We rent robot cells to small factories, by the week or the month, and every customer treats them differently.
We want our own seven-axis collaborative robot arm, to load machines and sort parts on a bench beside people.

1. We need 400 arms a year. This is a mid-priced product: cost counts, but an arm that stands idle costs us more.
2. It carries 5 kg, gripper included, with the centre of that load 50 mm in front of the tool face, in every pose.
3. With the tool pointing straight down, the tool face reaches bench level 750 mm from the middle of the foot. The elbow can swing round a fixture while the tool stays still.
4. Every joint turns at 180°/s. The tool returns to a taught point within ±0.05 mm.
5. It works without a fence: it stops when it touches someone and holds its load when power fails. One helper can free a trapped person with the mains off.
6. It weighs no more than 27 kg, so that two people can mount it.
7. Our stands have four M8 bolts on a 160 mm circle, with two 8 mm dowels on the same circle, midway between bolts. Grippers fit ISO 9409-1-50-4-M6.
8. Our cabinet gives 48 V DC, CAN, a safe stop and a battery, through one cable. Mean draw is at most 400 W.
9. Sealing is IP54. No cable runs outside, where customers would snag it.
10. Operators teach and start it from keys at its wrist. It sees along the tool, and gives the gripper 24 V at 0.6 A.
11. Our workshop changes a failed joint within an hour, with hand tools, without opening the other joints.
12. The maker builds servo drives and has its own lathes and mills. Assembly is by hand, and tooling must pay back at this volume.

**Design reasoning**

**What 5 kg asks of each joint**

Two links of 400 mm put the wrist 800 mm from the shoulder. The load's centre lies 180 mm from the wrist axis, so the shoulder sees 5 × 9.81 × 0.98 = 48 N m from the load. About 13 kg of arm at a mean 0.45 m adds 57, which makes 105 N m. The same sum gives 47 N m at the elbow and about 10 at the wrist. The arm's own weight is an estimate in all three.

**Choices that set the layout**

| Choice | Taken | Alternative, and why it loses |
|---|---|---|
| Reducer | Strain wave, 100:1 | Planetary: one arc minute of backlash is 0.29 mm at 0.98 m, against ±0.05 |
| Joint sizes | Three: J1–J2, J3–J5, J6–J7 | Large everywhere: gears and motors alone add some 33 N m at the shoulder, which uses up its 137 N m rating |
| Pitch joints | Carried from one side | Fork: a second cheek and bearing at each joint, with the module shut in between |
| Wrist | Tool axis 65 mm in front of the wrist axis | In line: the 107 mm tool module lies beyond the wrist module, and the load alone asks 5 × 9.81 × 0.219 = 10.7 N m of a 10 N m gear |
| Links | Sand castings | Die castings: seven large dies for 400 sets a year. Billet: a cutter cannot reach round the hollow necks |

The axes alternate: base roll, shoulder pitch, upper-arm roll, elbow pitch, forearm roll, wrist pitch, tool roll. The third lets the elbow swing while the tool stands still. The 65 mm offset lets two modules, each 64 mm across at its seat, pass side by side.

**One joint module in three sizes**

Each module holds a frameless motor, gear, crossed roller bearing, brake, two encoders and its own drive board. Motor torque below is after the gear, at 70 % efficiency; brake torque is multiplied by the ratio.

| Joints | Needed, N m | Gear rated / peak | Motor | Brake |
|---|---|---|---|---|
| J1, J2 | 105 (J2) | 137 / 200 | 168 | 250 |
| J3, J4, J5 | 47 (J3, J4) | 52 / 82 | 52 | 100 |
| J6, J7 | about 10 (J6) | 10 / 28 | 17 | 25 |

J1 has a vertical axis and only accelerates the arm. At 3000 rpm the motors turn every joint at 3000 / 100 = 30 rpm, or 180°/s.

In each joint a crossed roller bearing carries the bending. On J1, 105 N m over a 74.2 mm roller circle is 2 × 105 / 0.0742 = 2.8 kN, against a 24.3 kN rating. On J3, about 64 N m over 52 mm is 2.5 kN against 10.6.

The brake is a thin friction type. It holds at any angle, and it fits behind the motor in the 74 mm wrist barrel, which has no room for a solenoid beside it.

A 17-bit encoder on the motor resolves 0.0005 mm at full reach (360° / 131,072 / 100). A second one on the output tells which motor turn it is. Their difference, with motor current, shows contact.

**Holding a module so that it comes out again**

On J1 to J5 a module is screwed to the link it drives, then slid into the barrel of the link before; J6 and J7 go into the wrist housing first. Cone-point screws enter radially: twelve M5 on J1, eight M4 on J7. The dimples lie 0.3 mm nearer the output than the screws, so the cones wedge the housing onto its shoulder and bending passes through a clamped face. Pitch barrels leave out one or two screws that their own link hides from the driver. Steel bands, rubber rings and, on J7, an aluminium collar cover the screws.

**Castings and turned parts at 400 a year**

| Pieces | Material | Process, and what it asks |
|---|---|---|
| Base, five links, wrist housing | Aluminium A356 | Cored sand casting; 3.5–4.5 mm walls, thicker at milled seats |
| Six covers, wrist cap | PC-ABS | Injection moulding; draft, and slides for the hook grooves |
| Output flange, gear housing, rotor carrier, tool flange | Aluminium 7075-T6 | Turned, then drilled; housing and carrier also milled |
| Bearing cap, motor housing, rear cap, tool collar | Aluminium 6061-T6 | Turned; all but the collar drilled and milled |
| Clamp disc, output tube | Steel 42CrMo4 | Turned; the tube ground as a seal track |
| Cable liner | PTFE | Cut tube, flared in place |
| Seam rings, flat rings, cable grips, tool seal | NBR | Compression moulded |
| Keypad, keys; lid gasket | Silicone | Compression moulded; die-cut |
| Bands | Stainless 301 | Strip, rolled |
| Camera case; lid, panel, floor | 6061-T6; 5052-H32 | Milled; laser-cut |
| Circuit boards | FR4 | Placed by machine |

Three module sizes give runs of 800, 1,200 and 800 turned sets a year, which suits the maker's lathes. Gear sets, motors, brakes, bearings, shaft seals and encoders are bought.

**Cables through turning joints**

With a drive in each joint, only a power pair, one data cable and the camera's coax run along the arm. They pass lined bores of 20, 14 and 10 mm. A split rubber grip holds them at each board and a clip, or the next board's grip, holds them further on; the slack between shares the twist. On J1 to J4 that is an estimated 360° per metre or less. J5 and J6 share one length, which may see about 570. In the camera case the data cable and coax wind a loose coil for J7.

**Keys, camera and gripper**

The wrist cap carries nine keys, with a guide button below it. The case at the tool face holds the camera, a status light and a socket whose 24 V has its own current limit, so a shorted gripper does not reset the board.

**Building and repairing**

1. Build and close each module on the bench.
2. Screw it to its link, thread its harness, slide it into the barrel before, tighten the radial screws crosswise, and plug it; J3 and J5 are plugged before they go in.
3. Work outward from the base. The wrist housing receives both small modules before it is screwed to the wrist link.
4. Fit camera case, tool flange and keypad; snap on the covers; calibrate, and test the brakes.

For repair, the arm parts at the failed joint. The plugs pass the bores, so neighbouring modules stay closed. The new module comes with its zero taught in a fixture, and the workshop corrects it on the stand.

**Check against the brief**

1. Volume: the processes suit 400 a year. Price: not costed; it needs quotes before release. Idle time: life of gears and harness, to be tested.
2. Payload: at rest, J1, J2, J5 and J7 are within rating; J3 and J4 have only 5 N m left for acceleration before they draw on their peak torque, and that on an estimated weight, so forearm and wrist must be weighed before release. J6 sits at its 10 N m rating with no reserve, so gear life is to be tested. A load centred 100 mm out would ask 11.1 N m before the wrist's own weight. The next gear size does not fit the wrist barrel, which must grow if the gear wears out early.
3. Reach: met, about 830 mm at bench level. Elbow swing: met, by the seventh axis, with some 180 mm to either side at 750 mm before J2 reaches its 105°, but it shrinks to nothing as the arm straightens.
4. Speed: 180°/s at each joint, met with nobody near and missed beside people, where the cap under 5 leaves J1 and J2 0.25 / 0.98 = 0.26 rad/s, or 15°/s, at full reach; the buyer has yet to say whether that is fast enough. Repeatability: to be tested, with the links' stiffness at their open decks.
5. Work without a fence: missed, until travel and the speed cap have a check of their own (see below). Holding: brakes exceed the static loads. Contact stop, and release from the cabinet's battery: to be tested. At full reach and 180°/s the tool moves at 3.1 m/s, and J1's 200 N m peak needs some 200 mm to stop arm and load (5 × 0.98² + 13 × 0.9² / 3 = 8.3 kg m², with the arm taken as an even bar 0.9 m long). J2, swinging down, has only 200 − 105 = 95 N m left to brake with, and needs some 420 mm. Beside people the controller therefore caps the speed of the tool, and of the elbow, which can swing while the tool stands still, at 250 mm/s. J2 then brakes within 420 × (0.25 / 3.1)² = 3 mm at full reach, besides 0.25 mm for each millisecond until it notices the touch. This costs cycle time, 4 s for each metre; contact forces at that speed are to be measured, and may lower the cap.
6. Mass: met, 24 kg by estimate against 27.
7. Stand and tool faces: met, with four M8 bolt holes and two 8 mm dowel holes on 160 mm, and four M6 threads and a 6 mm pin hole on 50 mm.
8. Supply: 48 V, CAN, safe stop and battery through one socket, met by two power contacts, one for earth and six for signals. Mean draw: to be tested against 400 W.
9. No cables outside along the arm: met; the gripper's own lead remains outside, which stays an open point until the buyer accepts a short one or asks for another way. IP54: to be tested; it relies on foam beads under the covers and rubber lips at the joints.
10. Keys, camera and 24 V at 0.6 A: met, by nine keys, a lens that faces along the tool and a 1 A converter.
11. Joint exchange: other joints stay closed, met; one hour, to be tested. Teaching a zero in the workshop would take a fixture besides the hand tools, so spare modules come with their zero already taught and stored on their drive boards. On J2 the output dowel's play, 0.05 mm each way at 58.5 mm from the axis, and the key pin's, 0.02 mm at about 60 mm, can still shift the tool by 1.2 mm at 0.98 m, so the workshop then corrects the zero at a point on the stand that the arm was taught when it was mounted, with a pointed pin in the tool flange's 6 mm hole; how closely that brings back taught points is to be tested.
12. Hand assembly: met. Tool payback: not costed; to be worked out from the prices of seven injection moulds, the compression moulds and the casting patterns.

Two more risks stay open. There are no hard stops, so travel depends on the drives; and the harness shared by J5 and J6 needs a twist test before any other cable. A drive that loses count could close the arm on a hand, and a fault in the controller could break the speed cap, so a check apart from the motion program must watch travel and speed on the output encoders and trip the safe stop. Four things have to be worked out: whether it takes a second processor on each drive board; where it reckons the speed of tool and elbow, which takes the angles of several joints; how it trips the stop, since the data cable's six cores are all taken; and how it counts turns on J1, J3, J5 and J7, whose output encoders read 181° as −179°.

Open points, not yet in the model below:

- Before release: the check of travel and speed.

design.py (build123d, millimetres) builds the pieces and their assembly, and ends with product, the parts list, where each made piece names the folder of its shop programs. Its other words: bodies: what moves as one, the first standing still; joins: how the copies of a body hold; joints: a tree, each at 0 in the pose drawn; couples: gears, screws, belts and cables; cables: drawn only; order: each copy with the way it comes from, and how far; show: about six seconds of the product at work; stands: false if it is held, hung or bolted down; mounted: what a wall, door or bench holds; yearly: how many are made in a year; spec: the ratings, loads, sizes and flows of such a product; drives: what moves each axis; tools: tool points with their payload; unit: two parts of one bought reducer or screw; tolerances: datums, sizes and fits that matter, by piece. Part 1 of 4:

FILE: design.py
"""Seven-axis collaborative arm, 5 kg: cast links, snap-on covers and joint modules in three sizes."""

import math
from dataclasses import dataclass
from functools import cache
from types import SimpleNamespace

from build123d import *


# ---------------------------------------------------------------- axes
SHOULDER_HEIGHT = 342
UPPER_ARM_LENGTH = 400
FOREARM_LENGTH = 400
WRIST_OFFSET = 65  # the tool axis stands in front of the wrist axis
J1_SEAM, J3_SEAM, J5_SEAM = 165, 270, 250  # black rings, from floor, shoulder and elbow
BASE_TURN = -40
POSE = {1: 3.5, 2: 47.5, 3: 13, 4: 91, 5: 7, 6: 41, 7: 1.5}
TRAVEL = {1: (-180, 180), 2: (-105, 105), 3: (-180, 180), 4: (-115, 115), 5: (-180, 180), 7: (-180, 180),  # kept by the drives, without hard stops
          6: (-102, 118)}  # 110 each way from 8 degrees, which keeps the offset tool barrel and the camera case 4 mm off the blade
SPEED, RATIO, PAYLOAD = 180, 100, 5

# ---------------------------------------------------------------- fits and fasteners
LEAD_IN, EDGE_BREAK = 0.4, 0.25
HAND_EDGE = 0.3  # chamfer on the cut edges that a hand meets
SANDED_EDGE = 0.5  # radius round decks and bolt recesses, whose edges are broken on the mill and then sanded
SLIP = 0.04  # off the shaft of a slip fit or bonded seat
PILOT, BOND = 0.01, 0.02  # play of the pilots that centre a gear's three members, and round a bonded bearing ring
TIGHT, BEARING_FIT = 0.02, 0.01  # interference of a press fit, and of a ball bearing's turning inner ring
BRAKE_FLAT = 0.5  # depth of the two flats that drive the brake's hub
O_RING, GLAND = 1.5, 1.15  # cord, and what is left of it when squeezed
GREASE_RING, GREASE_GLAND = 1, (1.3, 0.8)  # cord of the O-rings round a gear; width and height of their glands
LIP_GRIP = 0.15  # how far a shaft spreads the lip of its seal
CLAMP_GAP = 0.25  # left open, so that the screws press on a bearing ring that is up to 0.12 under its width
SHIM = 0.5  # picked 0.02 thicker than the hub stands over its bearing ring
PITCH = {2: 0.4, 2.5: 0.45, 3: 0.5, 4: 0.7, 5: 0.8, 6: 1.0}
CLEAR = {2: 2.4, 2.5: 2.9, 3: 3.4, 4: 4.5, 5: 5.5, 6: 6.6, 8: 9}
HEAD = {2: 3.8, 2.5: 4.5, 3: 5.5, 4: 7, 5: 8.5, 6: 10}  # ISO 4762
COUNTERBORE = {3: 6.5, 4: 8}  # DIN 974-1
KEY = {2: 1.5, 2.5: 2, 3: 2.5, 4: 3, 5: 4, 6: 5}
SUNK_HEAD = {2.5: 5.6, 3: 6.72}  # ISO 10642
SUNK_KEY = {2.5: 1.5, 3: 2}
CONE_TIP, CONE_KEY = {4: 1, 5: 1.2}, {4: 2, 5: 2.5}  # ISO 4027, 90 degrees
SUNK_BY = 0.2  # radial screws lie this far under their band
RADIAL_SETBACK = 1.25  # from the middle of a band or flat ring to the radial screws, away from the barrel's rim
DRAW, DIMPLE_DRILL = 0.3, 2  # each dimple lies so much nearer the output than its screw, whose cone then wedges the gear housing onto its shoulder
DOWEL, DOWEL_LENGTH = 3, 8  # ISO 2338
DOWEL_SEAT = DOWEL - TIGHT
CUP_DOWEL_LENGTH, CUP_DOWEL_TIP = 20, 3  # through clamp disc and cup, and so far into the output tube's collar
KEY_PIN, KEY_PIN_REACH = 4, 2.2  # ISO 2338; it stands so far out of a link's bore, into the keyway of the gear housing
BOARD_THICKNESS = 1.6
SMALL_SCREW = 2.5  # standoffs, boards, brakes and the camera lid
BOARD_SCREW = (SMALL_SCREW, 6)
LOCKED = ", thread lock"
STANDOFF_FLATS, STANDOFF_STUD = 5, 6
HUB_ROOT = 1.2  # fillet between an output flange and its hub
SPIGOT, MOTOR_RECESS, MOTOR_FLANGE = 3, 3.5, 7  # lengths: a circular spline's spigot, the room for it or for screw heads, and the motor's flange
WAVE_WASHER = SimpleNamespace(thickness=0.3, fitted=1, free=1.6, drawn=1.3, pitch=22)  # 30 to 100 N; pitch: the length of a wave
GAP_PAD, GAP_PAD_TURNS = (8, 15, 7), (50, 90, 130)  # one under each half bridge
GRIP = SimpleNamespace(lip=0.9, rim=0.9, oversize=0.5, slit=0.6, bite=0.4)  # split rubber bush that holds the harness
CLIP = SimpleNamespace(bore=6.4, thickness=1, width=8, reach=10, tail=3, screw=(SMALL_SCREW, 8), turn=-30)  # P-clip at the far end of each free length of harness
WIRE_PITCH, DATA_CABLE, VIDEO_CABLE = 3.2, 2.8, 1.4
STRANDS = {"plus": (1, 1), "minus": (1, -1), "data": (-1, -1), "video": (-1, 1)}  # their corners in the harness
DRIVER_WAY = 9  # grooves in the gear housing, through which the output screws are reached
REAR_RIM = 2
ENCODER_RING, ENCODER_GAP, READER = 3, 1, (4, 4, 1)
POWER_PLUG, DATA_PLUG, MOTOR_PLUG, BRAKE_PLUG = (5.2, 10.2, 13), (4.2, 12, 7), (13.6, 5.2, 13), (5.8, 4.2, 7)  # XT30, GH 7, MR30, GH 2
FOUR_POLE_PLUG = (4.2, 8.2, 7)  # GH 4
VIDEO_PLUG, VIDEO_PLUG_PITCH = (4, 4, 8), 5.4  # MMCX elbow, which snaps into its jack and passes all bores
WRIST_POWER_PLUG = (6, 6.4, 15)  # Nano-Fit 2, which passes the bore of a small joint
POWER_PINS, MOTOR_PINS, PIN_HOLE = (-2.5, 2.5), (-3.5, 0, 3.5), 1.8
UP = (Align.CENTER, Align.CENTER, Align.MIN)


# ---------------------------------------------------------------- joint modules
class Module(SimpleNamespace):
    """One size of joint. z runs from the output face back to the drive board; bearings and seals are (bore, outside, width), screw rings (size, length, count, circle)."""

    __hash__ = object.__hash__

    def __init__(m, **sizes):
        super().__init__(**sizes)
        m.cap_z = m.plate + 0.5
        m.roller_z = m.cap_z + m.cap_thickness
        m.roller_end = m.roller_z + m.roller[2]
        m.disc_z = m.roller_end + SHIM
        m.housing_z = m.roller_z + 2  # the bearing stands out, and centres its cap
        m.cup_z = m.disc_z + m.disc_thickness
        m.spline_z = m.cup_z + m.cup_length
        m.floor_z = m.spline_z + m.spline_width
        m.motor_z = m.spline_z if m.skirt else m.floor_z  # a skirt reaches over the circular spline to the gear housing
        m.front_bearing_z = m.floor_z + MOTOR_RECESS + 1
        m.front_bearing_end = m.front_bearing_z + m.front_bearing[2]
        m.carrier_z = m.front_bearing_end - 2
        m.stack_z = m.front_bearing_end + 0.5
        m.well_z = m.stack_z - m.end_winding - 1
        m.rotor_end = m.stack_z + m.stack + 2
        m.rear_bearing_z = m.rotor_end + 1.5
        m.washer_z = m.rear_bearing_z + m.rear_bearing[2]
        m.brake_z = m.washer_z + WAVE_WASHER.fitted
        m.rim_z = m.brake_z - REAR_RIM
        m.web_z = m.stack_z + m.stack + m.end_winding + 1
        m.board_z = m.brake_z + m.standoff
        m.shaft_end = m.board_z - READER[2] - ENCODER_GAP
        m.encoder_z = m.shaft_end - ENCODER_RING
        m.tube_bearing_z = m.encoder_z - 0.5 - m.tube_bearing[2]
        m.tube = m.tube_bearing[0]
        m.mouth_z = -m.nose - m.cup_screws[0] if m.nose else 0  # the lined tube leads the harness through the nose and past the screw heads
        m.collar_back = m.collar / 2  # from the middle to the root of a pitch barrel's collar
        m.seat_z = max(m.radial_z + m.collar_back - m.collar, m.housing_z)
        m.lead_radius = (m.stator + m.brake[0]) / 4
        m.plug_radius = m.body / 2 - 6


LARGE = Module(  # J1 and J2
    name="Large", joints=(1, 2), rated=137, peak=200, seat=121, flange=125, plate=7, nose=5, radial_z=46, collar=11, key_turn=98,
    roller=(60, 90, 13), rollers=(74.2, 4.9), cap=108, cap_thickness=6.5, seal=(70, 78, 5), inner_seal=(25, 32, 4), disc_thickness=4.5,
    spline=110, spline_width=14, spline_pilot=90, pitch_circle=81.28, cup_length=24, boss=52, boss_thickness=6,
    stator=85, air_gap_circle=63, rotor_bore=51, stack=23, end_winding=5.5, body=96, motor_flange=110, skirt=False, scallop=13, bearing_boss=60,
    front_bearing=(40, 52, 7), rear_bearing=(45, 55, 6), tube_bearing=(25, 42, 9), tube_bore=22, cable_bore=20,
    brake=(76, 14), standoff=20, wire=2, power_wire=2.7, board_flat=41,
    output_screws=(4, 14, 12, 117), output_turn=0, radial_screws=(5, 8, 12), cap_screws=(4, 10, 6, 99), cup_screws=(6, 50, 8, 40),
    spline_screws=(5, 30, 12, 100), motor_screws=None, rotor_screws=(3, 12, 4, 33), brake_screws=(2.5, 16, 3, 69))
MEDIUM = Module(  # J3, J4 and J5
    name="Medium", joints=(3, 4, 5), rated=52, peak=82, seat=89, flange=92, plate=5, nose=5, radial_z=33, collar=8.5, key_turn=100,
    roller=(40, 65, 10), rollers=(52, 3.8), cap=79, cap_thickness=5.5, seal=(45, 52, 4), inner_seal=(17, 23, 3), disc_thickness=3,
    spline=70, spline_width=7.5, spline_pilot=55, pitch_circle=50.8, cup_length=21.5, boss=35, boss_thickness=4.5,
    stator=70, air_gap_circle=51, rotor_bore=40, stack=10, end_winding=5, body=80, motor_flange=84, skirt=True, scallop=9, bearing_boss=48,
    front_bearing=(30, 42, 7), rear_bearing=(35, 44, 5), tube_bearing=(17, 30, 7), tube_bore=15, cable_bore=14,
    brake=(62, 9.5), standoff=15, wire=1.8, power_wire=1.9, board_flat=36,
    output_screws=(3, 10, 8, 86), output_turn=22.5, radial_screws=(5, 8, 8), cap_screws=(3, 10, 8, 72), cup_screws=(5, 40, 8, 26),
    spline_screws=(3, 14, 12, 62), motor_screws=(2.5, 12, 4, 78), rotor_screws=(2.5, 12, 4, 24), brake_screws=(2.5, 10, 3, 55))
SMALL = Module(  # J6 and J7
    name="Small", joints=(6, 7), rated=10, peak=28, seat=64, flange=60, plate=6, nose=0, radial_z=16, collar=9.5,
    roller=(25, 41, 8), rollers=(32.7, 3), cap=57, cap_thickness=5, seal=(30, 37, 4), inner_seal=(12, 16, 3), disc_thickness=2.5,
    spline=50, spline_width=6, spline_pilot=38, pitch_circle=35.56, cup_length=18.5, boss=25, boss_thickness=3,
    stator=50, air_gap_circle=35, rotor_bore=26, stack=8, end_winding=4, body=60, motor_flange=61.6, skirt=True, scallop=9, bearing_boss=36,
    front_bearing=(20, 32, 7), rear_bearing=(25, 32, 4), tube_bearing=(12, 21, 5), tube_bore=10.6, cable_bore=10,
    brake=(44, 9.5), standoff=15, wire=1.4, power_wire=1.7, board_flat=27.5,
    output_screws=(3, 8, 8, 50), output_turn=22.5, radial_screws=(4, 5, 8), cap_screws=(3, 10, 4, 48), cup_screws=(4, 30, 6, 19),
    spline_screws=(3, 12, 6, 44), motor_screws=(2.5, 12, 4, 57), rotor_screws=(2, 10, 4, 16.6), brake_screws=(2.5, 10, 3, 38.5))
MODULE = {joint: m for m in (LARGE, MEDIUM, SMALL) for joint in m.joints}

# ---------------------------------------------------------------- barrels, bands and rings
BARREL = {LARGE: 136, MEDIUM: 104, SMALL: 74}
SEAM_DEPTH = {LARGE: 10, MEDIUM: 5}  # from the output face to the middle of a black ring
SEAM_RING = (4, 2)  # width, thickness
BAND, BAND_PLAY = (10, 0.5), 0.4
FLAT_RING = 1.5
RING_STRETCH, FLAT_RING_GRIP = 0.01, 0.5  # rubber rings are drawn as moulded: this share under their seats, and a flat ring no more than so much in radius
SEAM_LIP, FLAT_LIP = 0.5, 0.3  # how far their lips are pressed back
RUNNING_GAP = 0.5
STUB = 1  # the driven barrel reaches this far under a flat ring
COVER_WALL, COVER_SEAM = 2.5, 1
GASKET = SimpleNamespace(squeeze=0.5, inset=0.4)  # the foam bead that fills the seam
CATCH = SimpleNamespace(skim=1, reach=1.5, width=2.5)  # the rebate that is milled under a deck for the hooks
PRY_LIP = (5, 1.6, 0.3)  # width, thickness, how far it stands out
HOOK = SimpleNamespace(width=10, thickness=1.8, barb=0.6, land=1.3, nose=1.8, play=0.15, height=50, draft=0.011, cap_draft=0.018)
COVER_LIP = SimpleNamespace(width=14, thickness=1.6, depth=5.5, lead_in=(0.7, 2.5), draft=0.014, rib=0.9, rib_pitch=10, rib_draft=0.5)  # locates a cover in its window


# ---------------------------------------------------------------- links
class Link(SimpleNamespace):
    """A link about its pitch axis, which is y; z runs to its roll seam, and its cover faces -y.
    rows: corners of its outlines, (z, outer face, inner face, half width, roundness outside, roundness inside); 0 is square and 1 an ellipse.
    edge: radius round the cover. taper: how far the flanks lean in toward it. clock: turn of the screw ring that carries it.
    deck: the cover's seat, (y at the axis, tilt, length, end radius). windows in the deck: (place, diameter, angles of the cover's hooks).
    lips: for each window, the angles of the cover's locating lips; the low covers of the wrist stand firm on their short hooks."""

    lips = ()
    __hash__ = object.__hash__


SHOULDER_LINK = Link(
    roll=LARGE, pitch=LARGE, seam=SHOULDER_HEIGHT - J1_SEAM, wall=4.5, edge=14, taper=3, clock=3.5,
    rows=[(0, -117, -3, 68, 0.3, 0), (28, -112, -3, 68, 0.3, 0), (58, -88, -6, 64, 0.7, 0.12), (102, -61, -5, 61, 1.25, 0.22),
          (143, -67, 16, 66, 1.3, 0.45), (152, -68, 68, 68, 1, 1), (164, -68, 68, 68, 1, 1), (175, -68, 68, 68, 1, 1)],
    deck=(-78, 12, 84, 8), windows=[(0, 106, (35, 145, 215, 325)), (54, 34, ())], lips=[(0, 56, 124, 180, 270)])
UPPER_ARM = Link(
    roll=MEDIUM, pitch=LARGE, seam=J3_SEAM, wall=4, edge=9, taper=9, clock=-12.5,
    rows=[(0, -101, -9.5, 68, 0.15, 0), (22, -97, -9.5, 68, 0.15, 0), (68, -83, -13, 55, 0.2, 0.15), (130, -66, -10, 52, 0.35, 0.4),
          (148, -61, 25, 52, 0.5, 0.8), (160, -59, 52, 52, 0.6, 1), (189, -54, 52, 52, 0.9, 1), (214, -52, 52, 52, 1, 1), (237, -52, 52, 52, 1, 1)],
    deck=(-83, 13, 177, 8), windows=[(0, 92, (45, 135, 225, 315)), (130, 46, (45, 135))], lips=[(0, 180, 270), (90,)])
ELBOW_LINK = Link(
    roll=MEDIUM, pitch=MEDIUM, seam=UPPER_ARM_LENGTH - J3_SEAM, wall=4, edge=7, taper=1.2, clock=13,
    rows=[(0, -95, -3, 52, 0.15, 0), (20, -93, -3, 52, 0.15, 0), (48, -82, -5, 47, 0.45, 0.15), (80, -54, -4, 48, 1.1, 0.25),
          (102, -52, 14, 50, 1.2, 0.55), (111, -52, 52, 52, 1, 1), (120, -52, 52, 52, 1, 1), (128, -52, 52, 52, 1, 1)],
    deck=(-60, 8, 68, 8), windows=[(0, 88, (25, 155, 215, 325)), (42, 28, ())], lips=[(0, 48, 132, 180, 270)])
FOREARM = Link(
    roll=MEDIUM, pitch=MEDIUM, seam=J5_SEAM, wall=4, edge=15, taper=8, clock=1,
    rows=[(0, -81, -7, 52, 0.2, 0), (22, -80, -7, 52, 0.2, 0), (59, -77, -24, 41, 0.3, 0.3), (119, -62, -19, 41, 0.35, 0.4),
          (131, -58, 32, 47, 0.45, 0.7), (142, -56, 52, 51, 0.55, 1), (176, -52, 52, 52, 0.9, 1), (199, -52, 52, 52, 1, 1), (217, -52, 52, 52, 1, 1)],
    deck=(-64, 7, 157, 14), windows=[(0, 74, (45, 135, 225, 315)), (108, 44, (45, 135))], lips=[(0, 180, 270), (90,)])
WRIST_LINK = Link(
    roll=MEDIUM, pitch=SMALL, seam=FOREARM_LENGTH - J5_SEAM, wall=3.5, edge=6, taper=1, clock=7,
    rows=[(0, -71.5, -40, 37, 0.15, 0), (22, -71.5, -40, 37, 0.15, 0), (53, -69, -45, 36, 0.45, 0.25), (99, -63, -40, 40, 0.6, 0.25),
          (120, -56, -10, 42, 1.15, 0.6), (126, -53, 32, 50, 1.1, 0.9), (132, -52, 52, 52, 1, 1), (140, -52, 52, 52, 1, 1), (148, -52, 52, 52, 1, 1)],
    deck=(-60, 1, 68, 8), windows=[(0, 60, (20, 160, 220, 320)), (40, 30, ())])
WRIST = Link(
    roll=SMALL, pitch=SMALL, wall=3.5, edge=4, taper=1.2,
    rows=[(0, -65, 29, 37, 0.05, 0), (13, -64, 29, 37, 0.05, 0), (31, -61, 29, 29, 0.05, 0), (50, -59, 27, 16, 0.05, 0.1),
          (64, -50, 25, 12, 0.1, 0.1), (84, -32, 20, 11, 0.1, 0.1)],
    deck=(-53, 4, 51, 0), windows=[(0, 58, (40, 140, 220, 320)), (33, 22, ())])

# ---------------------------------------------------------------- base
FOOT, FOOT_THICKNESS, FOOT_EDGE, FOOT_BLEND = 180, 19, 4, 14
FOOT_CIRCLE, FOOT_BOLT, FOOT_RECESS, FOOT_FLOOR = 160, 8, 18, 9
SPOT_FACE, SPOT_FACE_DEPTH = 17.5, 0.5  # flat seat for an ISO 7089 washer, 16 across, wherever the bolt stands in its hole
RECESS_CORNER = 2
SILL = SimpleNamespace(width=76, face=78, top=24.5, corner=4)  # on the foot, under the panel
FOOT_DOWEL, FOOT_DOWEL_DEPTH = 8, 10
BASE_WALL = 4.5
PANEL = SimpleNamespace(width=66, height=60, thickness=3, corner=4, z=62, face=76, screws=48, opening=48, o_ring=52, depth=18)
SOCKET = SimpleNamespace(body=20, flange=26, flange_thickness=3, holes=19.8, thread=23, out=17, inside=10)  # M23 flange socket
EARTH = SimpleNamespace(drop=19, turn=-20, lug=0.75, washer=0.5, lock=0.8, length=15, barrel=1.45)
FLOOR = SimpleNamespace(diameter=130, thickness=2, recess=2.5, opening=108, o_ring=110, screws=120)

# ---------------------------------------------------------------- tool barrel, keypad and camera case; along the tool axis from the wrist axis
TOOL_BARREL = ((-50, 72), (0, 83), (65, 80.5))  # (place, diameter)
TOOL_OUTPUT = 87.5
TOOL_COLLAR = 76
NECK_BLEND = 4  # where the wrist runs into the tool barrel
PAD = SimpleNamespace(z=-38, tilt=10, cap=13, edge=4, window=64, diameter=61, thickness=2.5, centre_key=22, key_circle=44, key=6, keys=8,
                      board=54, board_depth=8.5, screw_circle=24, switch=2.1, key_play=0.3, key_waist=5, squeeze=0.3, stud=2.5, stud_circle=53)
CAP_ROOM = ((76, 3), (73.6, 2.2))  # (diameter, offset to the front) of the wrist cap's mouth and ceiling
CAP_FILLET = SimpleNamespace(wall=COVER_WALL / 2, recess=1, root=0.5)  # inside the wrist cap's wall, in the keypad's recess, and at the roots of hooks and bosses
GUIDE_BUTTON = SimpleNamespace(z=16, bezel=(21, 14), body=(18, 11), depth=8, proud=3, seat=40)
APRON = SimpleNamespace(span=58, end=30, corner=5, width=1.2)  # seam from the cap down round the guide button; it is engraved in the casting
FLUTE = SimpleNamespace(middle=(34, -1), length=28, width=1.5)  # beside the wrist's neck
GROOVE_DEPTH = 0.6
FLAT_GASKET = SimpleNamespace(free=1, fitted=0.8)  # under the camera lid, the guide button and the tool socket
CASE = SimpleNamespace(front=62, width=84, step=-14, cable_way=12, height=23, pilot=2, pilot_bore=60.02, wall=2.5, floor=2, hub=17, bore=30, lid=2, corner=3.2, upright=5, edge=1, side=11.5)
LID_SCREW = (SMALL_SCREW, 8)
TOOL_GRIP = SimpleNamespace(x=19, z=6, length=6, squeeze=1)  # rubber block in the cable way
LIGHT = SimpleNamespace(x=32, length=31, height=11, corner=2, thickness=3)
TOOL_SOCKET = SimpleNamespace(x=-2, bezel=(14, 19), body=(11, 15), depth=6)
TOOL_BOARD = SimpleNamespace(x=46, size=(26, 64), screws=50, z=6)
CAMERA = SimpleNamespace(body=(14, 14, 7), lens=12, height=13, window=16)
TOOL_FLANGE = SimpleNamespace(rim=63, face=30, circle=50, thread=6, recess=31.5, recess_depth=6, pin=6, screw_length=25, screw_seat=20)  # ISO 9409-1-50-4-M6


# ================================================================ features
@dataclass
class Holes:
    """Like holes. Each spot lies in the mouth, with its z pointing into the metal."""

    name: str
    spots: list
    d: float
    depth: float
    tapped: bool = False
    reamed: bool = False
    through: bool = False
    counterbore: tuple = None  # diameter, depth
    countersink: float = None

    @property
    def drill(self):
        return round(self.d - PITCH[self.d], 2) if self.tapped else self.d

    @property
    def mouth(self):
        return self.counterbore[0] if self.counterbore else self.d

    @property
    def drilled(self):
        return self.depth + 2 * PITCH[self.d] if self.tapped and not self.through else self.depth


def bolt_circle(circle, count, z, turn=0, back=False):
    """Spots on a circle at z, which point along +z or back."""
    return [Rot(0, 0, turn + 360 * k / count) * Pos(circle / 2, 0, z) * Rot(180 * back, 0, 0) for k in range(count)]


def steps(z, *lengths):
    """A stepped outline from z: each (diameter, end) is one cylinder."""
    points = []
    for d, end in lengths:
        if points and points[-1][0] == d / 2:
            points[-1] = (d / 2, end)
        elif end != z:
            points += [(d / 2, z), (d / 2, end)]
        z = end
    return points


def lathe_outline(outside, inside, lead_in=LEAD_IN):
    """The closed outline of a turned piece, with a chamfer on each standing corner that has room for one."""
    corners, points = [Vector(p) for p in outside + inside[::-1]], []
    for before, corner, after in zip(corners[-1:] + corners, corners, corners[1:] + corners):
        a, b = corner - before, after - corner
        if lead_in and a.cross(b).Z > 0 and min(a.length, b.length) > 2.4 * lead_in:
            points += [corner - a.normalized() * lead_in, corner + b.normalized() * lead_in]
        elif a.length:
            points.append(corner)
    return [(round(p.X, 3), round(p.Y, 3)) for p in points]


def revolved(outline):
    """A solid from (radius, z) corners."""
    with BuildPart() as solid:
        with BuildSketch(Plane.XZ):
            with BuildLine():
                Polyline(*outline, close=True)
            make_face()
        revolve(axis=Axis.Z)
    return solid.part


def rod(z, *lengths):
    return revolved([(0, z), *steps(z, *lengths), (0, lengths[-1][1])])


def spigot_of(d, root, rim):
    """The round end of a barrel, with its rim broken."""
    return revolved([(0, root), (d / 2, root), (d / 2, rim - math.copysign(HAND_EDGE, rim - root)), (d / 2 - HAND_EDGE, rim), (0, rim)])


def sleeve(bore, outside, z, end, lead_in=0):
    return revolved(lathe_outline(steps(z, (outside, end)), steps(z, (bore, end)), lead_in))


def drill(*groups):
    """Cuts holes in the part that is being built."""
    for h in groups:
        wall = steps(0, *([h.counterbore] if h.counterbore else []), (h.d, h.depth), (h.drill, h.drilled))
        if h.countersink:
            wall[:1] = [(h.countersink / 2 + 0.1, -0.1), (h.mouth / 2, (h.countersink - h.mouth) / 2)]
        bit = revolved([(0, wall[0][1]), *wall, (0, h.drilled)])
        add([spot * Rot(0, 0, 45) * bit for spot in h.spots], mode=Mode.SUBTRACT)


# ================================================================ joint module: places of its screws
def output_spots(m, z, back=False):
    return bolt_circle(m.output_screws[3], m.output_screws[2], z, m.output_turn, back)


def output_dowel_spot(m, z, back=False):
    return bolt_circle(40 if m is SMALL else m.output_screws[3], 1, z, 270 + m.output_turn - 180 / m.output_screws[2], back)


def radial_spots(m, diameter, draw=0):
    count = m.radial_screws[2]
    return [Rot(0, 0, m.output_turn + 360 * (k + 0.5) / count) * Pos(diameter / 2, 0, m.radial_z + RADIAL_SETBACK - draw) * Rot(0, -90, 0) for k in range(count)]


def cap_turn(m):
    return 22.5 if m is SMALL else m.output_turn + 180 / m.output_screws[2]


def cap_spots(m, z):
    return bolt_circle(m.cap_screws[3], m.cap_screws[2], z, cap_turn(m))


def cup_spots(m, z):
    return bolt_circle(m.cup_screws[3], m.cup_screws[2], z)


def cup_dowel_spots(m, z, back=False):
    return bolt_circle(m.cup_screws[3], 2, z, 180 / m.cup_screws[2], back)


def cup_dowel_z(m):
    return m.cup_z + m.boss_thickness + CUP_DOWEL_TIP - CUP_DOWEL_LENGTH


def key_pin_spot(m, diameter):
    return Rot(0, 0, m.key_turn) * Pos(diameter / 2, 0, m.radial_z + KEY_PIN / 2) * Rot(0, -90, 0)


def spline_spots(m, z, back=True):
    return bolt_circle(m.spline_screws[3], m.spline_screws[2], z, 0, back)


def spline_dowel_spot(m, z, back=True):
    return bolt_circle(m.spline_screws[3], 1, z, 180 / m.spline_screws[2], back)


def motor_ring(m):
    """The large motor is held by the spline screws, and the others by screws of their own; all are reached with the stator in place."""
    return m.motor_screws or m.spline_screws


def motor_spots(m):
    _, _, count, circle = motor_ring(m)
    return bolt_circle(circle, count, m.motor_z + MOTOR_FLANGE, 0, True)


def rotor_spots(m, z):
    return bolt_circle(m.rotor_screws[3], m.rotor_screws[2], z, 0, True)


def brake_spots(m, z):
    return bolt_circle(m.brake_screws[3], m.brake_screws[2], z, 30, True)


def standoff_spots(m, z):
    return bolt_circle((m.stator + m.body) / 2, 4, z, 45, True)


def cap_screw_seat(m):
    return m.cap_z + m.cap_screws[0] + 0.2


def spline_screw_seat(m):
    return m.floor_z + (0 if m.skirt else MOTOR_FLANGE)


def rotor_screw_seat(m):
    return m.carrier_z + 7


def brake_screw_seat(m):
    return m.web_z + m.brake_screws[1]


KEYPAD_PORT = (9, -19)  # on the small drive board


def power_plug_size(m):
    return WRIST_POWER_PLUG if m is SMALL else POWER_PLUG


def plug_spots(m):
    """Middles of the plugs on a drive board."""
    r, y, brake = m.plug_radius, 5.5, 4.5 - m.board_flat
    data = y - (power_plug_size(m)[1] + DATA_PLUG[1]) / 2 - 1.5
    return {"power in": (r, y), "data in": (r, data), "power out": (-r, y), "data out": (-r, data), "motor": (0, r - 1), "brake": (0, brake),
            "video in": (VIDEO_PLUG_PITCH / 2, brake + 6), "video out": (-VIDEO_PLUG_PITCH / 2, brake + 6)}


def board_clip_spot(m):
    """The foot of a cable clip, under the last of a drive board's screws."""
    return Pos(standoff_spots(m, m.board_z + BOARD_THICKNESS)[-1].position) * Rot(0, 0, CLIP.turn)


# ================================================================ joint module: made pieces
def output_flange_outline(m):
    """The nose doubles the plate round the hub's root. The clamp disc lies flat on the hub's end, which takes the whole preload of the cup screws."""
    nose = [(m.seal[1] / 2 + 2, -m.nose), (mount_eye(m) / 2 - 1, 0)] if m.nose else []
    return lathe_outline(nose + steps(0, (m.flange - SLIP, m.plate), (m.seal[0], m.roller_z), (m.roller[0], m.disc_z)), steps(-m.nose, (m.tube, m.disc_z)), EDGE_BREAK)


def output_flange_holes(m):
    """The small flange is tapped, since its screws come from the link's side."""
    size, end = m.output_screws[0], m.disc_z
    rim = dict(d=size, tapped=True) if m is SMALL else dict(d=CLEAR[size])
    return [Holes("output screws", output_spots(m, 0), depth=m.plate, through=True, **rim),
            Holes("cup screws", cup_spots(m, -m.nose), CLEAR[m.cup_screws[0]], m.nose + end, through=True),
            Holes("dowel", output_dowel_spot(m, 0), DOWEL_SEAT, m.plate, reamed=True, through=True),
            Holes("cup dowels", cup_dowel_spots(m, end, True), DOWEL_SEAT, end - cup_dowel_z(m), reamed=True)]


def make_output_flange(m):
    with BuildPart() as flange:
        add(revolved(output_flange_outline(m)))
        fillet(flange.edges().filter_by(GeomType.CIRCLE).sort_by_distance((0, 0, m.plate)).filter_by(lambda e: abs(e.radius - m.seal[0] / 2) < 0.01)[0], HUB_ROOT)
        drill(*output_flange_holes(m))
    return flange.part


def roller_land(m):
    """Shoulders of this bore touch the outer ring only."""
    return math.ceil((m.roller[0] + m.roller[1]) / 2) + 3


def bearing_cap_outline(m):
    end = m.housing_z - CLAMP_GAP
    return lathe_outline(steps(m.cap_z, (m.cap, end)), steps(m.cap_z, (m.seal[1], m.cap_z + m.seal[2]), (roller_land(m), m.roller_z), (m.roller[1] + SLIP, end)), EDGE_BREAK)


def cap_counterbore(m):
    return COUNTERBORE[m.cap_screws[0]], cap_screw_seat(m) - m.cap_z


def bearing_cap_holes(m):
    return [Holes("cap screws", cap_spots(m, m.cap_z), CLEAR[m.cap_screws[0]], m.housing_z - m.cap_z, through=True, counterbore=cap_counterbore(m) if m is SMALL else None)]


def make_bearing_cap(m):
    """On the large and medium caps the counterbores open to the rim, where round ones would leave only a skin."""
    with BuildPart() as cap:
        add(revolved(bearing_cap_outline(m)))
        if m is not SMALL:
            (width, depth), (_, _, count, circle) = cap_counterbore(m), m.cap_screws
            with BuildSketch(Plane.XY.offset(m.cap_z)):
                with PolarLocations((circle + width) / 2, count, cap_turn(m)):
                    SlotOverall(2 * width, width)
            extrude(amount=depth, mode=Mode.SUBTRACT)
        drill(*bearing_cap_holes(m))
    return cap.part


def grease_gland(bore):
    return bore + 2 * GREASE_GLAND[0]


def motor_pilot(m):
    return m.spline if m.skirt else m.spline_pilot


def gear_ring_spots(m):
    """One O-ring under a skirt closes both faces of the circular spline; without a skirt each face has its own."""
    half = GREASE_GLAND[1] / 2
    return [Pos(Z=m.spline_z - half)] * (not m.skirt) + [Pos(Z=m.motor_z + half)]


def cap_ring_spot(m):
    return [Pos(Z=m.housing_z - CLAMP_GAP + GREASE_GLAND[1] / 2)]


def gear_housing_outline(m):
    height = GREASE_GLAND[1]
    pilot = [(m.spline_pilot, m.spline_z)] if m.skirt else [(m.spline_pilot, m.spline_z - height), (grease_gland(m.spline_pilot), m.spline_z)]
    return lathe_outline(steps(m.housing_z, (m.cap, m.seat_z), (m.seat - SLIP, m.spline_z)),
                         steps(m.housing_z, (grease_gland(m.roller[1]), m.housing_z - CLAMP_GAP + height), (m.roller[1], m.roller_end),
                               (max(roller_land(m), math.ceil(m.pitch_circle) + 1), m.roller_end + 5), *pilot), 0.35)


def dimples(m):
    """The cone of each radial screw bears on the rear flank of its dimple."""
    size, length, _ = m.radial_screws
    depth = SUNK_BY + length + CONE_TIP[size] / 2 + DRAW - (ring_seat(m) - m.seat) / 2
    return Holes("dimples", radial_spots(m, m.seat, DRAW), DIMPLE_DRILL, depth, countersink=round(2 * depth, 1))


def gear_housing_holes(m):
    cap, spline, motor = m.cap_screws, m.spline_screws, motor_ring(m)
    return [Holes("cap screws", cap_spots(m, m.housing_z), cap[0], math.ceil(cap_screw_seat(m) + cap[1] - m.housing_z + 1), tapped=True),
            dimples(m),
            Holes("spline screws", spline_spots(m, m.spline_z), spline[0], math.ceil(m.spline_z - spline_screw_seat(m) + spline[1] + 1.2), tapped=True),
            Holes("spline dowel", spline_dowel_spot(m, m.spline_z), DOWEL_SEAT, DOWEL_LENGTH / 2, reamed=True),
            *[Holes("motor screws", [Pos(Z=-MOTOR_FLANGE) * spot for spot in motor_spots(m)], motor[0], motor[1] - MOTOR_FLANGE + 1, tapped=True)] * m.skirt]


def driver_way_radius(m):
    return m.cap / 2 + 0.8 + DRIVER_WAY / 2


def driver_ways(m, z, end):
    """Cuts them in the part that is being built."""
    with BuildPart(mode=Mode.PRIVATE) as ways:
        with BuildSketch(Plane.XY.offset(z)):
            with PolarLocations(driver_way_radius(m) + DRIVER_WAY / 2, m.output_screws[2], m.output_turn):
                SlotOverall(2 * DRIVER_WAY, DRIVER_WAY)
        extrude(amount=end - z)
    add(ways.part, mode=Mode.SUBTRACT)


def keyway(m):
    """Width, radius of its round end's middle, and floor."""
    return KEY_PIN + SLIP, m.seat / 2 - KEY_PIN_REACH, m.radial_z - 0.5


def make_gear_housing(m):
    with BuildPart() as housing:
        add(revolved(gear_housing_outline(m)))
        if m is not SMALL:
            driver_ways(m, m.seat_z, m.spline_z)
            width, radius, floor = keyway(m)
            with BuildSketch(Plane.XY.offset(floor)):
                with PolarLocations(radius + width, 1, m.key_turn):
                    SlotOverall(3 * width, width)
            extrude(amount=m.spline_z - floor, mode=Mode.SUBTRACT)
        drill(*gear_housing_holes(m))
    return housing.part


def shim_size(m):
    """Bore and outside; shim and clamp disc cover the inner ring only."""
    return m.roller[0] + 0.1, roller_land(m) - 6


def make_shim(m):
    return sleeve(*shim_size(m), m.roller_end, m.disc_z)


def clamp_disc_outline(m):
    return lathe_outline(steps(m.disc_z, (shim_size(m)[1], m.cup_z - 0.5), (m.boss, m.cup_z)), steps(m.disc_z, (m.tube + SLIP, m.cup_z)))


def clamp_disc_holes(m):
    return [Holes("cup screws", cup_spots(m, m.disc_z), CLEAR[m.cup_screws[0]], m.disc_thickness, through=True),
            Holes("cup dowels", cup_dowel_spots(m, m.disc_z), DOWEL + 0.1, m.disc_thickness, through=True)]


def make_clamp_disc(m):
    with BuildPart() as disc:
        add(revolved(clamp_disc_outline(m)))
        drill(*clamp_disc_holes(m))
    return disc.part


def tube_collar(m):
    """Its two faces."""
    return m.cup_z + m.boss_thickness, m.cup_screws[1] - m.nose


def output_tube_outline(m, stock=0):
    """Ground on both sides of its collar: it centres the cup in the flange, and is the track of the inner seal."""
    d, (front, back) = m.tube - PILOT + stock, tube_collar(m)
    return lathe_outline(steps(m.mouth_z, (d, front), (m.boss, back), (d, m.shaft_end)), steps(m.mouth_z, (m.tube_bore, m.shaft_end)), EDGE_BREAK)


def output_tube_holes(m):
    front, back = tube_collar(m)
    return [Holes("cup screws", cup_spots(m, front), m.cup_screws[0], back - front, tapped=True, through=True),
            Holes("cup dowels", cup_dowel_spots(m, front), DOWEL + 0.1, back - front, through=True)]


def make_output_tube(m):
    with BuildPart() as tube:
        add(revolved(output_tube_outline(m)))
        drill(*output_tube_holes(m))
    return tube.part


def motor_housing_outline(m):
    """Pilot and bearing seat are bored on one axis; the seat holds the bearing over its width."""
    pilot, bearing = motor_pilot(m), m.front_bearing[1]
    return lathe_outline(steps(m.motor_z, (m.motor_flange, m.motor_z + MOTOR_FLANGE), (m.body, m.rim_z)),
                         steps(m.motor_z, (grease_gland(pilot), m.motor_z + GREASE_GLAND[1]), (pilot, m.floor_z + MOTOR_RECESS), (bearing - 3, m.front_bearing_z),
                               (bearing + BOND, m.stack_z - 1), (m.stator - 2, m.stack_z), (m.stator + SLIP, m.rim_z)), 0.35)


def motor_housing_holes(m):
    return [Holes("motor screws", motor_spots(m), CLEAR[motor_ring(m)[0]], MOTOR_FLANGE, through=True),
            Holes("standoffs", standoff_spots(m, m.rim_z), SMALL_SCREW, STANDOFF_STUD - 1, tapped=True)]


def scallop_circle(m):
    """Scallops make room beside the motor for the heads of its screws."""
    size, _, _, circle = motor_ring(m)
    return circle - HEAD[size] - 0.2 * size + m.scallop


def make_motor_housing(m):
    with BuildPart() as housing:
        add(revolved(motor_housing_outline(m)))
        add(sleeve(m.bearing_boss, m.stator - 2, m.well_z, m.stack_z), mode=Mode.SUBTRACT)  # well for the windings
        with BuildSketch(Plane.XY.offset(m.rim_z)):
            with PolarLocations(scallop_circle(m) / 2 + m.scallop / 2, motor_ring(m)[2]):
                SlotOverall(2 * m.scallop, m.scallop)
        extrude(amount=m.motor_z + MOTOR_FLANGE - m.rim_z, mode=Mode.SUBTRACT)
        if m is MEDIUM:
            driver_ways(m, m.motor_z, m.motor_z + MOTOR_FLANGE)
        drill(*motor_housing_holes(m))
    return housing.part


def rotor_carrier_outline(m):
    return lathe_outline(steps(m.carrier_z, (m.front_bearing[0], m.front_bearing_end), (m.front_bearing[0] + 3, m.stack_z), (m.rotor_bore - SLIP, m.rotor_end), (m.rotor_bore + 2, m.rotor_end + 1),
                               (m.rear_bearing[0] + 2, m.rear_bearing_z), (m.rear_bearing[0] + BEARING_FIT, m.shaft_end)),
                         steps(m.carrier_z, (m.tube + 0.6, rotor_screw_seat(m)), (m.tube_bearing[1] - (0.5 if m is SMALL else 1), m.tube_bearing_z), (m.tube_bearing[1] + BOND, m.shaft_end)), 0.3)


def rotor_carrier_holes(m):
    size, _, count, circle = m.rotor_screws
    return [Holes("rotor screws", bolt_circle(circle, count, m.carrier_z), size + 0.2, rotor_screw_seat(m) - m.carrier_z, through=True)]


def brake_flats(m):
    return m.rear_bearing[0] - 2 * BRAKE_FLAT


def make_rotor_carrier(m):
    with BuildPart() as carrier:
        add(revolved(rotor_carrier_outline(m)))
        with Locations((0, 0, m.washer_z)), PolarLocations(brake_flats(m) / 2, 2):
            Box(2 * BRAKE_FLAT, m.rear_bearing[0], m.standoff, align=(Align.MIN, Align.CENTER, Align.MIN), mode=Mode.SUBTRACT)
        drill(*rotor_carrier_holes(m))
    return carrier.part


def rear_cap_outline(m):
    """The rear bearing floats in its bore, and a wave washer presses it toward the front one."""
    return lathe_outline(steps(m.rear_bearing_z, (m.rear_bearing[1] + 3, m.web_z), (m.stator, m.rim_z), (m.body, m.brake_z)),
                         steps(m.rear_bearing_z, (m.rear_bearing[1], m.brake_z)), 0.3)


def rear_cap_holes(m):
    return [Holes("standoffs", standoff_spots(m, m.brake_z), CLEAR[SMALL_SCREW], REAR_RIM, through=True),
            Holes("brake screws", brake_spots(m, m.brake_z), SMALL_SCREW, m.brake_z - m.web_z, tapped=True, through=True)]


LEAD_WAY = 10  # notch for the motor's leads


def lead_way_radius(m):
    return m.brake[0] / 2 - 1 + LEAD_WAY / 2


def make_rear_cap(m):
    with BuildPart() as cap:
        add(revolved(rear_cap_outline(m)))
        with BuildSketch(Plane.XY.offset(m.brake_z)):
            with Locations((0, lead_way_radius(m) + LEAD_WAY / 2)):
                SlotOverall(2 * LEAD_WAY, LEAD_WAY, rotation=90)
        extrude(amount=m.web_z - m.brake_z, mode=Mode.SUBTRACT)
        drill(*rear_cap_holes(m))
    return cap.part


def liner_diameter(m):
    return m.tube_bore - 0.1


def make_cable_liner(m):
    """A sleeve in the output tube, flared over both its ends."""
    wall, flare = (liner_diameter(m) - m.cable_bore) / 2, m.tube - 0.2
    with BuildPart() as liner:
        add(rod(m.mouth_z - wall, (flare, m.mouth_z), (liner_diameter(m), m.shaft_end), (flare, m.shaft_end + wall)))
        Hole(m.cable_bore / 2)
    return liner.part


def strand_size(m, strand):
    return {"data": DATA_CABLE, "video": VIDEO_CABLE}.get(strand, m.power_wire)


def strand_spot(strand):
    return Pos(Vector(STRANDS[strand]) * WIRE_PITCH / 2)


def strand_slits(m, strands, length):
    """A tight hole for each strand, and a slit through which it is laid in."""
    with BuildSketch() as slits:
        for strand in strands:
            with Locations(strand_spot(strand) * Rot(0, 0, 90 * STRANDS[strand][1])):
                Circle((strand_size(m, strand) - GRIP.bite) / 2)
                Rectangle(length, GRIP.slit, align=(Align.MIN, Align.CENTER))
    return slits.sketch


def make_cable_grip(m):
    """It snaps into the hole of a drive board, which closes its slits on the harness."""
    waist, rim, top = m.tube_bore / 2 + GRIP.oversize / 2, m.tube_bore / 2 + GRIP.rim, BOARD_THICKNESS + GRIP.lip
    half = [(0, -GRIP.lip), (waist, -GRIP.lip), (rim, -0.3), (rim, 0), (waist, 0)]
    with BuildPart() as grip:
        add(revolved(half + [(r, BOARD_THICKNESS - z) for r, z in half[::-1]]))
        extrude(strand_slits(m, STRANDS, rim), amount=top, both=True, mode=Mode.SUBTRACT)
    return grip.part


BOARD_NOTCH = 2.5  # flat for the motor's leads; the one opposite lets the brake's leads and the harness by


def plug_pin_holes(power, motor=()):
    def spots(plugs, pins):
        return [Pos(plug) * Pos(pin) for plug in plugs for pin in pins]

    return Holes("plug pins", spots(power, [(0, y) for y in POWER_PINS]) + spots(motor, [(x, 0) for x in MOTOR_PINS]), PIN_HOLE, BOARD_THICKNESS)


def make_drive_board(m):
    plugs = plug_spots(m)
    with BuildPart() as board:
        with BuildSketch():
            Circle(m.body / 2)
            with Locations((0, -m.board_flat)):
                Rectangle(m.body, m.board_flat + m.body / 2 - BOARD_NOTCH, align=(Align.CENTER, Align.MIN), mode=Mode.INTERSECT)
            Circle(m.tube_bore / 2, mode=Mode.SUBTRACT)
        extrude(amount=BOARD_THICKNESS)
        drill(Holes("screws", standoff_spots(m, BOARD_THICKNESS), SMALL_SCREW + 0.2, BOARD_THICKNESS),
              plug_pin_holes([plugs["power in"], plugs["power out"]] * (m is not SMALL), [plugs["motor"]]))
    return board.part


# ================================================================ joint module: bought pieces
def roller_track(m):
    """Radius, half width and middle of the V in which the rollers run."""
    circle, roller = m.rollers
    return circle / 2, roller * 0.707, m.roller[2] / 2


def make_roller_outer_ring(m):
    (_, outside, width), (r, v, z) = m.roller, roller_track(m)
    with BuildPart() as ring:
        add(revolved([(r + 0.25, 0), (outside / 2, 0), (outside / 2, width), (r + 0.25, width), (r + 0.25, z + v), (r + 0.25 + v, z), (r + 0.25, z - v)]))
        chamfer(ring.edges().filter_by(GeomType.CIRCLE).group_by(SortBy.RADIUS)[-1], width * 0.05)
        with BuildSketch(Plane.XZ):  # the seam of the split ring
            with Locations((outside / 2, z)):
                Rectangle(0.8, width * 0.04)
        revolve(axis=Axis.Z, mode=Mode.SUBTRACT)
    return ring.part


def make_roller_inner_ring(m):
    (bore, _, width), (r, v, z) = m.roller, roller_track(m)
    with BuildPart() as ring:
        add(revolved([(bore / 2, 0), (r - 0.25, 0), (r - 0.25, z - v), (r, z - v), (r + v, z), (r, z + v), (r - 0.25, z + v), (r - 0.25, width), (bore / 2, width)]))
        chamfer(ring.edges().filter_by(GeomType.CIRCLE).group_by(SortBy.RADIUS)[0], width * 0.05)
    return ring.part


def make_ball_outer_ring(bore, outside, width):
    section = (outside - bore) / 2
    with BuildPart() as ring:
        add(sleeve(outside - 0.62 * section, outside, 0, width, 0.3))
        add(sleeve(bore + 0.62 * section + 0.2, outside - 0.5, 0.3, width - 0.3))  # balls, cage and seals
    return ring.part


def make_ball_inner_ring(bore, outside, width):
    return sleeve(bore, bore + 0.31 * (outside - bore), 0, width, 0.3)


def make_lip_seal(bore, outside, width):
    r, rim = bore / 2, outside / 2
    return revolved([(r + 0.4, 0), (rim, 0), (rim, width), (rim - 0.7, width), (rim - 0.7, 1), (r + 1, 1), (r + 0.6, width - 0.4), (r - LIP_GRIP, width - 0.4), (r - LIP_GRIP, width - 1)])


def make_circular_spline(m):
    start, end, spigot = m.spline_z - SPIGOT, m.floor_z + (0 if m.skirt else SPIGOT), m.spline_pilot - PILOT
    with BuildPart() as ring:
        add(revolved(lathe_outline(steps(start, (spigot, m.spline_z), (m.spline - PILOT, m.floor_z), (spigot, end)), steps(start, (1.002 * m.pitch_circle, end)), 0.2)))
        drill(Holes("screws", spline_spots(m, m.floor_z), m.spline_screws[0] + 0.5, m.spline_width), Holes("dowel", spline_dowel_spot(m, m.floor_z), DOWEL + 0.1, m.spline_width))
    return ring.part


def make_flexspline(m):
    r, t = 0.4965 * m.pitch_circle, 0.012 * m.pitch_circle
    z, boss, top = m.cup_z, m.boss / 2, m.cup_z + m.boss_thickness
    with BuildPart() as cup:
        add(revolved([(m.tube / 2, z), (boss, z), (boss, z + t / 2), (r - 4 * t, z + t / 2), (r - t / 2, z + 4 * t), (r - t / 2, m.spline_z - t), (r, m.spline_z), (r, m.floor_z),
                      (r - 1.5 * t, m.floor_z), (r - 1.5 * t, z + 4.5 * t), (r - 4.5 * t, z + 1.5 * t), (boss, z + 1.5 * t), (boss, top), (m.tube / 2 + 0.4, top), (m.tube / 2, top - 0.4)]))
        drill(Holes("screws", cup_spots(m, z), CLEAR[m.cup_screws[0]], m.boss_thickness), Holes("dowels", cup_dowel_spots(m, z), DOWEL + SLIP, m.boss_thickness))
    return cup.part


def make_wave_generator(m):
    ball, track = 0.07 * m.pitch_circle, 0.82 * m.pitch_circle
    with BuildPart() as cam:
        add(revolved(lathe_outline(steps(m.spline_z, (0.95 * m.pitch_circle, m.floor_z - 0.3), (m.front_bearing[0] + 3, m.front_bearing_z), (m.front_bearing[0], m.carrier_z)),
                                   steps(m.spline_z, (m.inner_seal[1], m.spline_z + m.inner_seal[2]), (m.tube + 1, m.carrier_z)), 0.3)))
        for z in (m.spline_z, m.floor_z - 1.5):  # gap between the races of the flexible bearing
            add(sleeve(track - ball, track + ball, z, z + 1.2), mode=Mode.SUBTRACT)
        drill(wave_generator_holes(m))
    return cam.part


def wave_generator_holes(m):
    return Holes("rotor screws", rotor_spots(m, m.carrier_z), m.rotor_screws[0], m.rotor_screws[1] - 6, tapped=True)


MOTOR_SLOTS, MOTOR_POLES, AIR_GAP = 18, 16, 0.6


def make_stator(m):
    with BuildPart() as stack:
        with BuildSketch(Plane.XY.offset(m.stack_z)):
            Circle(m.stator / 2)
            Circle(m.air_gap_circle / 2, mode=Mode.SUBTRACT)
            with PolarLocations(m.air_gap_circle / 2, MOTOR_SLOTS):
                Rectangle(2.4, 1.2, mode=Mode.SUBTRACT)
        extrude(amount=m.stack)
        chamfer(stack.edges().filter_by(GeomType.CIRCLE).group_by(SortBy.RADIUS)[-1], 0.3)
    return stack.part


def make_windings(m):
    inner, outer = m.air_gap_circle + 2.6, m.stator - 4
    with BuildPart() as windings:
        for z, crown in ((m.stack_z - m.end_winding, 0), (m.stack_z + m.stack, m.end_winding)):
            add(sleeve(inner, outer, z, z + m.end_winding, 1))
            with Locations((0, 0, z + crown)), PolarLocations((inner + outer) / 4, MOTOR_SLOTS):
                Box((outer - inner) / 2 + 1, 1, m.end_winding, mode=Mode.SUBTRACT)  # between the coils
    return windings.part


def make_rotor(m):
    r = m.air_gap_circle / 2 - AIR_GAP
    with BuildPart() as rotor:
        add(sleeve(m.rotor_bore, 2 * r, m.stack_z, m.rotor_end, 0.3))
        with Locations((0, 0, m.stack_z)), PolarLocations(r, MOTOR_POLES):
            Box(4, 0.5, m.rotor_end - m.stack_z, align=UP, mode=Mode.SUBTRACT)  # between the magnets
    return rotor.part


def brake_disc_diameter(m):
    return m.brake_screws[3] - 6.5

def make_brake_body(m):
    """Friction plate, armature, springs and coil; the disc runs in the groove between them."""
    outside, width = m.brake
    with BuildPart() as body:
        add(revolved(lathe_outline(steps(m.brake_z, (outside, m.brake_z + width)),
                                   steps(m.brake_z, (m.rear_bearing[0] + 4, m.brake_z + 1.4), (brake_disc_diameter(m) + 0.6, m.brake_z + 3.6), (m.rear_bearing[0] + 4, m.brake_z + width)), 0.3)))
        drill(Holes("screws", brake_spots(m, m.brake_z + width), CLEAR[SMALL_SCREW], width, counterbore=(HEAD[SMALL_SCREW] + 0.3, m.brake_z + width - brake_screw_seat(m))))
    return body.part


BRAKE_SPLINES = 12


def brake_spline(m, play=0):
    r = (m.rear_bearing[0] + 3) / 2 + play
    with BuildSketch() as spline:
        Circle(r)
        with PolarLocations(r, BRAKE_SPLINES):
            Rectangle(1.4, 3 - play, mode=Mode.SUBTRACT)
    return spline.sketch


def make_brake_hub(m):
    """It stops on the rear bearing, and is the shoulder for the motor's encoder ring."""
    bore = m.rear_bearing[0]
    with BuildPart() as hub:
        add(rod(m.washer_z, (bore + 2, m.brake_z)))
        extrude(Pos(Z=m.brake_z) * brake_spline(m), amount=m.encoder_z - m.brake_z)
        with BuildSketch(Plane.XY.offset(m.washer_z)):
            Circle((bore - TIGHT) / 2)
            Rectangle(brake_flats(m) + 0.1, bore, mode=Mode.INTERSECT)
        extrude(amount=m.encoder_z - m.washer_z, mode=Mode.SUBTRACT)
    return hub.part


def make_brake_disc(m):
    """It slides on the hub's splines, and so finds its own place between armature and plate."""
    with BuildPart() as disc:
        with BuildSketch(Plane.XY.offset(m.brake_z + 1.5)):
            Circle(brake_disc_diameter(m) / 2)
            add(brake_spline(m, SLIP), mode=Mode.SUBTRACT)
        extrude(amount=2)
    return disc.part


def wave_washer_size(m):
    """Bore, outside and number of waves."""
    return m.rear_bearing[0] + 4.5, m.rear_bearing[1] - 0.4, round(math.pi * m.rear_bearing[1] / WAVE_WASHER.pitch)


def make_wave_washer(m):
    w, (*diameters, waves) = WAVE_WASHER, wave_washer_size(m)
    rims = [Edge.make_spline([Vector(d / 2, 0, (w.drawn - w.thickness) * math.sin(math.pi * k / 6) ** 2).rotate(Axis.Z, 60 * k / waves) for k in range(6 * waves)], periodic=True) for d in diameters]
    return Solid.extrude(Face.make_surface_from_curves(*rims), (0, 0, w.thickness))


def wave_washer_spot(m):
    return [Pos(Z=m.washer_z - (WAVE_WASHER.drawn - WAVE_WASHER.fitted) / 2)]


def gap_pad_spots(m):
    """On the back of the brake, whose body takes the bridges' heat to the motor housing."""
    return [Rot(0, 0, turn) * Pos((m.brake[0] - GAP_PAD[0]) / 2 - 0.5, 0, m.brake_z + m.brake[1]) for turn in GAP_PAD_TURNS if m is not SMALL]


def make_motor_encoder_ring(m):
    return sleeve(m.rear_bearing[0] + SLIP, m.rear_bearing[0] + 8, m.encoder_z, m.shaft_end, 0.3)


def make_output_encoder_ring(m):
    z = m.encoder_z - 0.5
    return revolved(lathe_outline(steps(z, (m.tube + 2.5, m.encoder_z), (m.tube + 8, m.shaft_end)), steps(z, (m.tube + SLIP, m.shaft_end)), 0.3))


def reader_spots(m):
    """Under the board, over the motor's ring and over the output's."""
    return {"motor": (0, -m.rear_bearing[0] / 2 - 3), "output": (m.tube / 2 + 3, 0)}


def make_block(size):
    with BuildPart() as block:
        Box(*size, align=UP)
        chamfer(block.edges().filter_by(Axis.Z).group_by(Axis.X if size[0] > size[1] else Axis.Y)[0], min(size) / 4)
    return block.part


@cache
def make_cap_screw(size, length):
    with BuildPart() as screw:
        add(rod(-length, (size, 0), (HEAD[size], size)))
        with BuildSketch(Plane.XY.offset(size)):
            RegularPolygon(KEY[size] / 2, 6, major_radius=False)
        extrude(amount=-0.55 * size, mode=Mode.SUBTRACT)
    return screw.part


@cache
def make_sunk_screw(size, length):
    head = SUNK_HEAD[size]
    with BuildPart() as screw:
        add(revolved([(0, -length), (size / 2, -length), (size / 2, (size - head) / 2), (head / 2, 0), (0, 0)]))
        with BuildSketch():
            RegularPolygon(SUNK_KEY[size] / 2, 6, major_radius=False)
        extrude(amount=-0.44 * size, mode=Mode.SUBTRACT)
    return screw.part


@cache
def make_cone_screw(size, length):
    tip = CONE_TIP[size]
    with BuildPart() as screw:
        add(revolved([(0, -length), (tip / 2, -length), (size / 2, (size - tip) / 2 - length), (size / 2, 0), (0, 0)]))
        with BuildSketch():
            RegularPolygon(CONE_KEY[size] / 2, 6, major_radius=False)
        extrude(amount=-0.4 * size, mode=Mode.SUBTRACT)
    return screw.part


def make_standoff(m):
    with BuildPart() as standoff:
        with BuildSketch():
            RegularPolygon(STANDOFF_FLATS / 2, 6, major_radius=False, rotation=30)
        extrude(amount=m.standoff)
        add(rod(-STANDOFF_STUD, (SMALL_SCREW, 0)))
        add(rod(m.standoff - STANDOFF_STUD, (SMALL_SCREW, m.standoff)), mode=Mode.SUBTRACT)
    return standoff.part


def make_dowel(d=DOWEL, length=DOWEL_LENGTH):
    with BuildPart() as pin:
        Cylinder(d / 2, length, align=UP)
        chamfer(pin.edges().filter_by(GeomType.CIRCLE), 0.3)
    return pin.part


# ================================================================ sculpted skins
CROWN = math.tan(math.radians(3))  # draft of the necks' inner faces


def mix(weights, rows):
    return tuple(sum(w * v for w, v in zip(weights, column)) for column in zip(*rows))


def row_at(rows, t):
    """The cubic B-spline that the rows control, at t from 0 to len(rows) - 3."""
    spans = len(rows) - 3
    knots, span = [0, 0, 0, *range(spans + 1), spans, spans, spans], min(max(int(t), 0), spans - 1)
    points = list(rows[span:span + 4])
    for level in (1, 2, 3):
        for j in range(3, level - 1, -1):
            share = (t - knots[span + j]) / (knots[span + j + 4 - level] - knots[span + j])
            points[j] = mix((1 - share, share), points[j - 1:j + 1])
    return points[3]


def stations(link, wall):
    """Four rows to a span; with a wall, those of the room inside."""
    rows = []
    for t in (k / 4 for k in range(4 * (len(link.rows) - 3) + 1)):
        z, outer, inner, half, round_out, round_in = here = row_at(link.rows, t)
        rise = mix((1, -1), (row_at(link.rows, t + 1e-6), here))
        out_slope, in_slope, side_slope = (v / rise[0] for v in rise[1:4])
        shift = round(wall * math.sin(math.atan(in_slope)), 4)
        rows.append((z + shift, outer + out_slope * shift + wall * math.hypot(1, out_slope), inner - wall * math.cos(math.atan(in_slope)),
                     half - max(wall, wall * math.hypot(1, side_slope) - side_slope * shift), round_out + 0.8 * in_slope * shift / (inner - outer), round_in))
    return rows


def half_section(row, edges, taper):
    """Control points of a section from its outer face round to its inner one: a rounded box, blended into an ellipse."""
    z, outer, inner, w, *roundness = row
    h, swell, quarters = (inner - outer) / 2, 3 / (2 + math.cos(math.pi / 12)), []
    for side, r, blend in zip((-1, 1), edges, roundness):
        box = [(0, h), (0.62 * (w - r), h), (w - r, h), (w - r / 5, h - r / 5), (w, h - r), (w, 0.62 * (h - r)), (w, 0)]
        box = [(x, y - CROWN * x * y / h * math.tanh(5 * blend) * (side > 0)) for x, y in box]
        box = [(x * (1 - taper / w * ((h - side * y) / (2 * h)) ** 2), side * y) for x, y in box]
        oval = [(swell * w * math.sin(k * math.pi / 12), side * swell * h * math.cos(k * math.pi / 12)) for k in range(7)]
        quarters.append([Vector(*mix((1 - blend, blend), pair), z) + Vector(0, outer + h) for pair in zip(box, oval)])
    return quarters[0] + quarters[1][-2::-1]


def across(point):
    return Vector(-point.X, point.Y, point.Z)


def arcs(points):
    """The Bezier arcs of a half section."""
    p = [across(points[1]), *points, across(points[-2])]
    return [[(a + b * 4 + c) / 6, (b * 2 + c) / 3, (b + c * 2) / 3, (b + c * 4 + d) / 6] for a, b, c, d in zip(p, p[1:], p[2:], p[3:])]
